Hand-over after the visit to the garden-centre chain, barbecue buying team

They want a round hinged grill basket for home cooks. You fill it, shut it, lay it over the embers and turn all the food at once. Their customers complain of burgers that break and small pieces lost in the fire.

**What it must do**
- Hold four burgers of 95 mm, 0.5 kg of food in all, lifted and turned with one hand.
- Grip food from 10 to 20 mm thick, soft or firm.
- Keep in any piece 30 mm across or larger.
- Lie on the round 300 mm grate of their smallest grill.
- Keep the hand at least 110 mm outside the part that lies over the fire.
- Open by at least 150 degrees, so that one half can be filled on a table.
- Be worked with a gloved hand and without tools. Nothing may come off and get lost.

**Limits**
- Mass: 400 g at most. Older customers found heavier baskets tiring.
- Packed: 650 mm long and 25 mm high at most, for the shelf and the carton.
- It meets flame, hot fat, salt and washing-up. Surfaces that touch food fall under Regulation (EC) 1935/2004.

**Business**
- 100,000 a year.
- Cost ex works: €2.50 at most. The shelf price is fixed at €9.99, so there is no room above that.
- Our wire-goods works will make it. It has no dip-coating line, and no press for trimming a piece once it has been joined up.

# The design

**What the cook and the fire ask for**

Four 95 mm burgers need a clear circle of 95 × (1 + √2) = 229 mm, and the grate allows 300 mm. I take 270 mm over the wires, with 264 mm clear inside the rims. The hinge rings stand out 3 mm more.

There are two load cases:
- **Lifting:** 5 N of food at the middle of the disc, held by a hand far out on the handle.
- **Clamping:** food up to 20 mm thick forced between the two halves.

**Decisions**

1. **Two flat leaves, not dished ones.** Shut, the food sides lie about 6 mm apart. Leaves dished for 20 mm of food would add 14 mm to a disc that is already 14.6 mm thick. That makes about 29 mm against the 25 mm allowed. Flat leaves must spring open on thick food instead, and decision 10 pays for that.

2. **Wires one way on each leaf.** The upper leaf has 15 cross wires and the lower has 12 lengthwise wires, both at 16.6 mm pitch. Shut, they make a square mesh. A full mesh on both leaves would need another 27 wires, about 94 g, and bring the basket to 443 g. The gaps between neighbouring wires are 15 mm clear. The widest slot, between the legs of the lower handle, is 24.5 mm.

3. **Hard-drawn carbon steel wire, chromed.** The steel is C9D, drawn to a yield of at least 550 MPa. It welds well. Stainless wire would need no plating, but it costs far more per kilogram, and nearly the whole basket is wire. The €2.50 decides for plated steel. Chrome over nickel, 10 microns, is chosen to stand up to washing, which a test has to show; zinc doesn't belong next to hot food.

4. **Handles of 3.5 mm wire that run right across the disc.** Each is a hairpin whose two legs form the spine of its leaf. With the hand at the middle of the finger waves, 360 mm from the disc's centre, the food gives 5 N × 0.36 m = 1.8 N·m. The basket ahead of the hand adds 3.3 N × 0.32 m = 1.06 N·m. Two 3.5 mm wires have a section modulus of 8.4 mm³, so the stress is about 340 MPa. Held right at the loop it is about 390 MPa. In 3 mm wire the first figure would be about 520 MPa, with little left for the jerk of turning.

5. **One long handle and one short.** The lock must let go of one handle while it stays on the other. With two equal handles it would have to come off both. The short handle ends 142 mm beyond the disc. The long one makes the basket 568 mm long, so it fits the carton without a fold.

6. **A sliding oblong ring as the lock.** A hook would hold one gap only, and the food varies by 10 mm. The ring surrounds all four legs and is pushed toward the disc until it is tight. Its opening is 40 × 13.3 mm, and the welded stack of wires is 12.2 to 12.6 mm high. The short handle takes up the difference. It is bent 4 degrees further at the neck than it sits, so it presses on the ring with an estimated 10 N even when empty, still to be tested.

7. **A nose and a guard.** The short handle's tip turns up 20 degrees between the long handle's legs. This keeps the leaves in line and leads the ring on. A V-shaped guard in the long handle is 55 mm wide over its skin, 15 mm more than the ring's opening, so the ring parks there. With only 5 mm more, an estimated 30 N would force the ring over it. The guard's foot lies far enough back for the parked ring's lower bar to clear the short tip by 2.6 mm.

8. **Two loose rings as the hinge.** A tight hinge would hold the rims together. A 10 mm burger whose edge lies 25 mm from the pivot would then prop stiff leaves 40 mm open at the handle side. Rings 10 mm inside hold two 3 mm rims with 4 mm of play, so the food sides can stand 10 mm apart at the hinge. The play also lets the upper rim ride up and swing right over.

9. **A thin moulded grip.** With no dip-coating line, a 0.75 mm skin of TPE is moulded over the wire. It starts 128 mm outside the disc. The ring must ride over its first 16 mm, so the skin is thin and its ends are chamfered.

10. **Rims of 3 mm wire, with the hinge rings close to the legs.** A firm 20 mm piece beside the hinge can pull an estimated 41 N on one hinge ring. Out between the first two lengthwise wires, a loose ring could slide to 32 mm from the nearest handle leg and put 41 × 32 / 2.65 mm³ = 495 MPa in the rim. The rings therefore lie in the gap between the leg and the first lengthwise wire, where they pull at most 15.5 mm from the leg: 41 × 15.5 / 2.65 mm³ = 240 MPa. Rims of 2.5 mm, the wire of the lock ring and the hinge rings, would save 28 g and a fourth wire size. But they would see 41 × 15.5 / 1.53 mm³ = 415 MPa, too much beside a weld. Whether the leg welds, which soften the wire, stand that and the harder pull of closer hinge rings needs a trial. The same pull bends the legs of both handles, and their stress has still to be worked out.

**Making the pieces, at 100,000 a year**

- **Rims:** rolled to a hoop and butt welded. The joint lies between two cross wires, clear of the other welds.
- **Handles:** CNC wire bender. All bends of the long handle lie in one plane.
- **Grid wires:** straightened and cut, with no bends. Welded leaves can't be trimmed, so the wires are cut to whole millimetres and chamfered. They end 1.7 to 3.3 mm past their welds. The electrodes spring the cross wires down from the legs to the rim.
- **Leaves:** resistance welded at every crossing, in a jig whose groove holds the rim round, and then plated.
- **Lock ring:** formed round an oblong mandrel and plated with the upper leaf.
- **Hinge rings:** formed open, barrel plated, and pressed shut at assembly.
- **Grip:** moulded on the plated leaf, parted in the wire's plane.
- **Bought in:** coiled wire in 3.5, 3, 2.5 and 1.6 mm, and TPE.

**Order of assembly**

1. Weld the short handle and the 12 lengthwise wires to one rim.
2. Thread the lock ring over the open legs of the long handle. Once the rim is on, it would have to be forced over the guard.
3. Weld the long handle to the other rim, then the 15 cross wires over it.
4. Plate both leaves and mould the grip.
5. Park the lock ring at the guard, lay the leaves together and slide the ring home.
6. Drop the open hinge rings over both rims, press them shut and turn their ends inward.
7. Try the swing and the lock.

**Check against the brief**

| Target | Verdict |
|---|---|
| Four 95 mm burgers | Met: 264 mm clear inside the rims and about 250 mm inside the hinge rings, 229 needed |
| 0.5 kg, one hand | Met: 390 MPa at worst, against 550. If the changes to come bring the basket to the full 400 g, 0.5 N × 0.41 m more makes it about 415 MPa |
| Soft food, 10 to 20 mm | To be tested: at 20 mm the ring must be forced home |
| Firm food, 10 to 20 mm | Missed: 20 mm beside the hinge puts 240 MPa in the rim, but the leg welds are untried, so 15 mm is the advised limit until the legs' stress is known and the 3 mm rims have passed their trial; four firm 10 mm pieces leave the hinge-side pair loose. The hinge rings must hold the rims closer; how close, without stopping the swing, has to be worked out |
| Keeps in 30 mm pieces | Missed: the widest slot is 24.5 mm, and a loose, thin piece of 30 mm can tip through it once its middle lies more than 15 mm from one leg, so the lower leaf needs a wire down the middle. Beside 20 mm food the rims can stand 14 mm apart, and a thin piece of 10 mm may slide out. The lower leaf needs a raised edge outside the upper rim that leaves less than 10 mm open; its breaks at the handles and hinge have to be worked out |
| 300 mm grate | Met: disc 270 mm, 273 mm over the hinge rings, or about 285 mm with the raised edge, which needs 5 mm for the leaves' shift and 2.5 mm for its wire on each side |
| Hand 110 mm outside | Met: grip starts at 128 mm, about 120 mm outside the raised edge. The lock is worked right beside the disc, so the basket must come off the fire first, as it does for filling and emptying; the instructions must say so |
| Opens 150 degrees | Not shown yet: 180 as modelled, but the long handle's leg ends pass the lower rim with only about 0.15 mm to spare, so the swing has to be worked out again with the tolerances, the closer hinge rings and the raised edge |
| Gloved hand, no tools | To be tested |
| Nothing gets lost | Met in normal use. On a hard pull, to be tested: the legs have to be squeezed by 15 mm before the ring passes the guard, which takes an estimated 30 N / 5 mm × 15 mm = 90 N |
| 400 g | Met as modelled: 349 g. The raised edge and the wire down the middle have still to be weighed |
| 650 × 25 mm packed | Met: 568 × 18.1 mm, or 18.3 mm if the hinge rings stand up |
| Flame, food contact, corrosion | To be tested, with the short handle's spring and the TPE skin in the heat |
| €2.50 | Not costed, which has to be done before release; served by plated carbon steel, one-way grids and straight-cut grid wires; the fourth wire size and the changes to come add to it |

**Weak spots I accept**

- Thin sausages must lie across the lower leaf's wires, because they could slip through the middle slot as long as it lacks its wire.
- The 1.6 mm wires on 3.5 mm legs are 2.2 to 1, beyond the usual 2 to 1 for cross welds. The weld setting needs trials.
- The upper rim has no stops at the hinge, so the leaves may shift 3 to 5 mm there when turned on edge.
- The short handle and the lock ring are bare and get hot, hence the glove. The hot ring also parks on the TPE skin, which must either stand that or begin behind the guard.

The model that follows still lacks three changes, the closer hold of the hinge rings, the lower leaf's raised edge and the wire down its middle, and its release waits for all three. At 349 g the basket leaves 51 g for them.

design.py (build123d, millimetres) builds the pieces and their assembly, and ends with product, the parts list, where each made piece names the folder of its shop programs. Its other words: bodies: what moves as one, the first standing still; joins: how the copies of a body hold; joints: a tree, each at 0 in the pose drawn; after: joints that move first; holds_by: the pair that keeps a setting, or hand, or load; flexible: thin and springy; stops: copies that meet at the end of a range; order: each copy with the way it comes from, and how far; show: about six seconds of the product at work; set: formed after fitting; slack: loose by nature, but captive; bends: pressed aside as the other moves; in_place: wound, tied or threaded where it sits; carries: the load of its use; yearly: how many are made in a year; spec: the ratings, loads, sizes and flows of such a product; turn: leaves its place by turning; aside: pushed off its place meanwhile.

FILE: design.py
"""Round hinged grill basket of chromed steel wire, with a sliding lock ring."""

from math import cos, radians, sin, sqrt

from build123d import *


LENGTH = 568  # from the hinge rings to the end of the grip
DISC_D = 270  # over the ends of the wires
RIM_D = 269.5
RIM_WIRE = 3
HANDLE_WIRE = 3.5
GRID_WIRE = 1.6
DEBURR = 0.2  # chamfer on cut wire ends
RIM_JOINT = 86  # angle of the rim's butt weld, clear of the other welds

# Grid: cross wires on the upper leaf, lengthwise wires on the lower
PITCH = 16.6
FIRST_LENGTHWISE_Y = 31.5

# Handles
LEG_Y = 14
NECK_X = -150  # the legs are parallel and flat as far as here
BEND_R = 16
LOOP_ANGLE = 174
WAVES = 3
WAVE_PITCH = 26
WAVE_DEPTH = 2
FIRST_WAVE_RUN = 22
GUARD_X, GUARD_Y = -302, -46  # the V-shaped guard, before rounding: 15 wider than the lock ring's opening, it stops the ring
GUARD_FOOT_X, GUARD_FOOT_Y = -283, -15.2

# The short handle is the lock's spring. Its nose lies between the legs of the grip, which keeps the leaves in line,
# and the lock ring draws it in between nose and hinge, which presses the leaves shut at the hinge too
SHORT_TIP_X = -277
SHORT_RISE = 4  # from the neck to the nose
NOSE_ANGLE, NOSE_RUN = 20, 9  # turned up: also the lock ring's lead-in
SHORT_FREE = 4  # degrees that the neck is bent further than it sits: 10 N on the lock ring when empty

GRIP_MATERIAL = "TPE"
GRIP_D = 5
GRIP_END_X = -263.5
GRIP_CHAMFER = 0.5  # the lock ring rides up it
HAND_X = -360  # the middle of the finger waves

# Lock ring
LOCK_WIRE = 2.5
LOCK_LENGTH = 45
LOCK_OPENING = 13.3  # more than the welded stack of 12.2 to 12.6: the short handle's spring takes up the rest
LOCK_GAP = 1
LOCK_RIDE = 0.1  # its round ends bear on the legs and centre them, so its upper bar stands just clear
LOCK_X = -143
LOCK_LEAN = 10  # degrees: the ring cocks on the handles
LOCK_CLIMB = 0.6
LOCK_IN, LOCK_OUT = -8.25, 136.5  # travel, from the rims to the guard

# Hinge rings, lying aslant between the handles' legs and the first lengthwise wires, where they bend the rims least
RING_D = 15  # the rims can part by 4, so that food of 10 is still gripped
RING_WIRE = 2.5
RING_GAP = 0.3
RING_OPEN = 160  # degrees that each half is wrapped before it is closed
RING_Y = 22
RING_LEAN = 35
HINGE_LIFT = Vector(-2, 0, 3.75)  # the upper rim rides so far in the rings before the leaf swings

RIM_R = (RIM_D - RIM_WIRE) / 2
RING_R = (RING_D - RING_WIRE) / 2
LOCK_R = (LOCK_OPENING + LOCK_WIRE) / 2
LOCK_WAY = Vector(-cos(radians(LOCK_CLIMB)), 0, sin(radians(LOCK_CLIMB)))
PIVOT_X = sqrt(RIM_R**2 - RING_Y**2)  # where the rims pass through the rings
LOOP_X = PIVOT_X + HINGE_LIFT.X / 2 + RING_D / 2 - LENGTH + GRIP_D / 2 + BEND_R

# Heights of the centre lines: the lock ring stands on the floor and lies on the long handle
# Crossed wires only touch; the welds sink them 0.2 to 0.4 into each other
LOCK_Z = LOCK_WIRE / 2 + LOCK_R * cos(radians(LOCK_LEAN))
LONG_Z = 2 * LOCK_Z - LOCK_WIRE - LOCK_RIDE - HANDLE_WIRE / 2
UPPER_Z = LONG_Z - (HANDLE_WIRE + RIM_WIRE) / 2
LOWER_Z = UPPER_Z - RIM_WIRE
SHORT_Z = LOWER_Z - (HANDLE_WIRE + RIM_WIRE) / 2
CROSS_Z = LONG_Z + (HANDLE_WIRE + GRID_WIRE) / 2
LENGTHWISE_Z = LOWER_Z - (RIM_WIRE + GRID_WIRE) / 2
RING_Z = (LOWER_Z + UPPER_Z + HINGE_LIFT.Z) / 2


def reach(offset):
    """Half the length of a wire so far from the centre, which is cut in whole millimetres."""
    return round(2 * sqrt((DISC_D / 2) ** 2 - offset**2)) / 2


LEG_END_X = reach(LEG_Y)


def wire(path, d, deburr=DEBURR):
    """Round wire along a centre line."""
    with BuildPart() as piece:
        with BuildSketch(Plane(path @ 0, z_dir=path % 0)):
            Circle(d / 2)
        sweep(path=path)
        if deburr:
            chamfer(piece.faces().filter_by(GeomType.PLANE).edges(), deburr)
    return piece.part


def rim_path():
    return Wire.make_circle(RIM_R)


def make_rim():
    with BuildPart() as rim:
        Torus(RIM_R, RIM_WIRE / 2)
    return rim.part


def long_handle_path():
    with BuildLine() as path:
        leg = FilletPolyline((LEG_END_X, LEG_Y), (NECK_X, LEG_Y), (LOOP_X, BEND_R), radius=BEND_R)
        loop = JernArc(leg @ 1, leg % 1, BEND_R, LOOP_ANGLE)
        first = loop @ 1 + (loop % 1) * FIRST_WAVE_RUN
        waves = [first + (k * WAVE_PITCH / 2, k % 2 * WAVE_DEPTH) for k in range(2 * WAVES)]
        guard = [(GUARD_X, GUARD_Y), (GUARD_FOOT_X, GUARD_FOOT_Y)]
        FilletPolyline(loop @ 1, *waves, *guard, (NECK_X, -LEG_Y), (LEG_END_X, -LEG_Y), radius=BEND_R)
    return path.wire()


def make_long_handle():
    return wire(long_handle_path(), HANDLE_WIRE)


def short_handle_path():
    nose = Vector(-cos(radians(NOSE_ANGLE)), 0, sin(radians(NOSE_ANGLE)))
    loop = Vector(SHORT_TIP_X + HANDLE_WIRE / 2 - LEG_Y * nose.X, LEG_Y, SHORT_RISE)
    with BuildLine() as path:
        leg = FilletPolyline((LEG_END_X, LEG_Y, 0), (NECK_X, LEG_Y, 0), loop - nose * NOSE_RUN, loop, radius=BEND_R)
        TangentArc(loop, loop - (0, 2 * LEG_Y), tangent=nose)
        mirror(leg, Plane.XZ)
    return path.wire()


def make_short_handle():
    return wire(short_handle_path(), HANDLE_WIRE)


def cross_wire_path(n):
    """The n-th wire from the middle: a straight wire, sprung over the handle's legs and down onto the rim."""
    end, shoulder = reach(n * PITCH), LEG_Y + HANDLE_WIRE / 2
    drop = HANDLE_WIRE * (end - shoulder) / (sqrt(RIM_R**2 - (n * PITCH) ** 2) - shoulder)
    with BuildLine(Plane.YZ) as path:
        FilletPolyline((-end, -drop), (-shoulder, 0), (shoulder, 0), (end, -drop), radius=BEND_R)
    return path.wire()


def make_cross_wire(n):
    return wire(cross_wire_path(n), GRID_WIRE)


def lengthwise_y(n):
    return FIRST_LENGTHWISE_Y + n * PITCH


def lengthwise_wire_path(n):
    end = reach(lengthwise_y(n))
    with BuildLine() as path:
        Line((-end, 0), (end, 0))
    return path.wire()


def make_lengthwise_wire(n):
    return wire(lengthwise_wire_path(n), GRID_WIRE)


def lock_ring_path():
    """An oblong link, its ends facing each other in the middle of the upper bar."""
    half = (LOCK_LENGTH - LOCK_WIRE) / 2 - LOCK_R
    with BuildLine(Plane.YZ) as path:
        Line((LOCK_GAP / 2, LOCK_R), (half, LOCK_R))
        TangentArc((half, LOCK_R), (half, -LOCK_R), tangent=(1, 0))
        Line((half, -LOCK_R), (-half, -LOCK_R))
        TangentArc((-half, -LOCK_R), (-half, LOCK_R), tangent=(-1, 0))
        Line((-half, LOCK_R), (-LOCK_GAP / 2, LOCK_R))
    return path.wire()


def make_lock_ring():
    return wire(lock_ring_path(), LOCK_WIRE)


def hinge_ring_path(wrap=180):
    """Two half turns from a short back, their ends facing inward, away from hands; with less wrap, the same wire still open."""
    with BuildLine() as path:
        back = Line((RING_R, -RING_GAP / 2), (RING_R, RING_GAP / 2))
        half = JernArc(back @ 1, back % 1, RING_R * 180 / wrap, wrap)
        mirror(half, Plane.XZ)
    return path.wire()


def make_hinge_ring(wrap=180):
    return wire(hinge_ring_path(wrap), RING_WIRE, deburr=0)


def make_grip():
    path = long_handle_path()
    with BuildPart() as grip:
        with BuildSketch(Plane(path @ 0, z_dir=path % 0)):
            Circle(GRIP_D / 2)
            Circle(HANDLE_WIRE / 2, mode=Mode.SUBTRACT)
        sweep(path=path)
        split(bisect_by=Plane.YZ.offset(GRIP_END_X), keep=Keep.BOTTOM)
        chamfer([end.outer_wire().edge() for end in grip.faces().filter_by(GeomType.PLANE)], GRIP_CHAMFER)
    return grip.part


def cross_wires(n):
    piece = make_cross_wire(n)
    return [Pos(side * n * PITCH, 0, CROSS_Z) * piece for side in ((-1, 1) if n else (0,))]


def lengthwise_wires(n):
    piece = make_lengthwise_wire(n)
    return [Pos(0, side * lengthwise_y(n), LENGTHWISE_Z) * piece for side in (-1, 1)]


def ring_foot(side):
    """Where the ring passes under the lower rim."""
    return [PIVOT_X + HINGE_LIFT.X / 2, side * RING_Y, RING_Z - RING_R]


def ring_place(side):
    return Pos(*ring_foot(side)) * Rot(X=90 - side * RING_LEAN) * Pos(Y=RING_R)


if __name__ == "__main__":
    rim, hinge_ring = make_rim(), make_hinge_ring()
    assembly = Compound(children=[
        Pos(Z=LOWER_Z) * Rot(Z=RIM_JOINT) * rim,  # Rim-1
        Pos(Z=SHORT_Z) * make_short_handle(),  # Short handle-1
        *lengthwise_wires(0),  # Lengthwise wire A
        *lengthwise_wires(1),  # Lengthwise wire B
        *lengthwise_wires(2),  # Lengthwise wire C
        *lengthwise_wires(3),  # Lengthwise wire D
        *lengthwise_wires(4),  # Lengthwise wire E
        *lengthwise_wires(5),  # Lengthwise wire F
        Pos(Z=UPPER_Z) * Rot(Z=RIM_JOINT) * rim,  # Rim-2
        Pos(Z=LONG_Z) * make_long_handle(),  # Long handle-1
        Pos(Z=LONG_Z) * make_grip(),  # Grip-1
        *cross_wires(0),  # Cross wire A
        *cross_wires(1),  # Cross wire B
        *cross_wires(2),  # Cross wire C
        *cross_wires(3),  # Cross wire D
        *cross_wires(4),  # Cross wire E
        *cross_wires(5),  # Cross wire F
        *cross_wires(6),  # Cross wire G
        *cross_wires(7),  # Cross wire H
        Pos(LOCK_X, 0, LOCK_Z) * Rot(Y=LOCK_LEAN) * make_lock_ring(),  # Lock ring-1
        *[ring_place(side) * hinge_ring for side in (-1, 1)],  # Hinge ring
    ])

WIRE = "hard-drawn C9D, yield 550 MPa or more"
STEEL = "structural steel S355"
FOOD_NEWTONS = 5  # four patties, lifted and turned by the grip: 340 MPa in the long handle at the hand
GRAMS = 349
RINGS = {"Hinge ring-1": -1, "Hinge ring-2": 1}
RINGS_UP = {ring.lower(): RING_LEAN for ring in RINGS}
CROSS = [f"Cross wire {size}" for size in "ABCDEFGH"]
LENGTHWISE = [f"Lengthwise wire {size}" for size in "ABCDEF"]
CROSS_COPIES = [f"{CROSS[0]}-1", *(f"{name}-{k}" for name in CROSS[1:] for k in (1, 2))]
LENGTHWISE_COPIES = [f"{name}-{k}" for name in LENGTHWISE for k in (1, 2)]


def chromed(name):
    return {"folder": name.lower().replace(" ", "_"), "material": STEEL, "finish": "chrome"}


product = {
    "name": "Round grill basket",
    "yearly": 100000,
    "pieces": {
        **{name: chromed(name) for name in ("Rim", "Long handle", "Lock ring", *CROSS, *LENGTHWISE)},
        "Hinge ring": {**chromed("Hinge ring"), "set": True},
        "Short handle": {**chromed("Short handle"), "flexible": True},
        "Grip": {"folder": "grip", "material": GRIP_MATERIAL, "finish": "#b01218 plastic"},
    },
    "bodies": {
        "lower leaf": ["Rim-1", "Short handle-1", *LENGTHWISE_COPIES],
        "upper leaf": ["Rim-2", "Long handle-1", "Grip-1", *CROSS_COPIES],
        "lock ring": ["Lock ring-1"],
        **{ring.lower(): [ring] for ring in RINGS},
    },
    "joins": [
        # Resistance welds at every crossing within a leaf, in a jig whose groove holds the rim round
        *([copy, "Rim-1", "weld"] for copy in ("Short handle-1", *LENGTHWISE_COPIES)),
        *([copy, "Rim-2", "weld"] for copy in ("Long handle-1", *CROSS_COPIES)),
        *(["Long handle-1", copy, "weld"] for copy in CROSS_COPIES),
        ["Grip-1", "Long handle-1", "overmould"],
    ],
    "joints": [
        # The loose rings stand up as the rims part
        *({"name": ring.lower(), "type": "hinge", "on": "lower leaf", "moves": ring.lower(), "at": ring_foot(side), "axis": [side, 0, 0], "slack": True}
          for ring, side in RINGS.items()),
        {"name": "leaf", "type": "turn-slide", "on": "lower leaf", "moves": "upper leaf", "at": [PIVOT_X, 0, UPPER_Z],
         "axis": list(HINGE_LIFT.normalized()), "about": [0, 1, 0], "range": {"slide": [0, HINGE_LIFT.length]},
         "after": {"lock": LOCK_OUT, **RINGS_UP}, "slack": True, "holds_by": "hand"},
        # The ring is pushed toward the disc until it is tight, and holds by friction. Beyond the neck it is past centre,
        # and on food up to 15 thick the spring urges it home
        {"name": "lock", "type": "slide", "on": "upper leaf", "moves": "lock ring", "at": [LOCK_X, 0, LOCK_Z],
         "axis": list(LOCK_WAY), "range": [LOCK_IN, LOCK_OUT], "holds_by": ["Lock ring-1", "Short handle-1"]},
    ],
    "bends": [["Short handle-1", "Lock ring-1"]],
    "stops": [
        {"joint": "lock", "at": LOCK_IN, "between": ["Lock ring-1", "Rim-2"]},
        {"joint": "lock", "at": LOCK_OUT, "between": ["Lock ring-1", "Grip-1"]},
        {"joint": "leaf.slide", "at": 0, "between": ["Rim-2", "Rim-1"]},
        {"joint": "leaf.slide", "at": HINGE_LIFT.length, "between": ["Rim-2", "Hinge ring-2"]},
    ],
    "order": [
        {"group": "upper", "steps": [
            {"put": ["Long handle-1"]},
            {"put": ["Lock ring-1"], "from": [1, 0, 0], "travel": 290},
            {"put": ["Rim-2"], "from": [0, 0, -1], "travel": 20},
            {"put": CROSS_COPIES, "from": [0, 0, 1], "travel": 20},
            {"put": ["Grip-1"], "in_place": "poured"},  # moulded on, once the welded leaf has been plated
        ]},
        {"group": "lower", "steps": [
            {"put": ["Rim-1"]},
            {"put": ["Short handle-1", *LENGTHWISE_COPIES], "from": [0, 0, -1], "travel": 20},
        ]},
        {"put": ["@upper"]},
        {"put": ["@lower"], "from": [0, 0, -1], "travel": 30, "aside": {"Lock ring-1": list(LOCK_WAY * LOCK_OUT)}},
        # Each open ring drops over both rims, is pressed shut, and is turned with its ends inward
        *({"put": [ring], "turn": {"at": list(ring_place(side).position), "axis": list(Plane(ring_place(side)).z_dir), "angle": 90},
           "from": list(Plane(ring_place(side)).y_dir), "travel": 20} for ring, side in RINGS.items()),
    ],
    # The food lies on the lower leaf, and the hand lifts it, with the basket, by the grip
    "carries": [{"on": ["Short handle-1", *LENGTHWISE_COPIES], "newtons": FOOD_NEWTONS}],
    "spec": {"size": [LENGTH, DISC_D, None], "grams": GRAMS,
             "loads": [{"on": "Grip-1", "newtons": FOOD_NEWTONS + GRAMS / 100, "way": [0, 0, 1], "at": [HAND_X, BEND_R, LONG_Z]}]},
    "show": [
        {"move": {"lock": LOCK_OUT}, "seconds": 1},
        {"move": {**RINGS_UP, "leaf.slide": HINGE_LIFT.length}, "seconds": 0.3},
        {"move": {"leaf.turn": 180}, "seconds": 1.7},
        {"move": {"leaf.turn": 0}, "seconds": 1.7},
        {"move": {**dict.fromkeys(RINGS_UP, 0), "leaf.slide": 0}, "seconds": 0.3},
        {"move": {"lock": 0}, "seconds": 1},
    ],
}
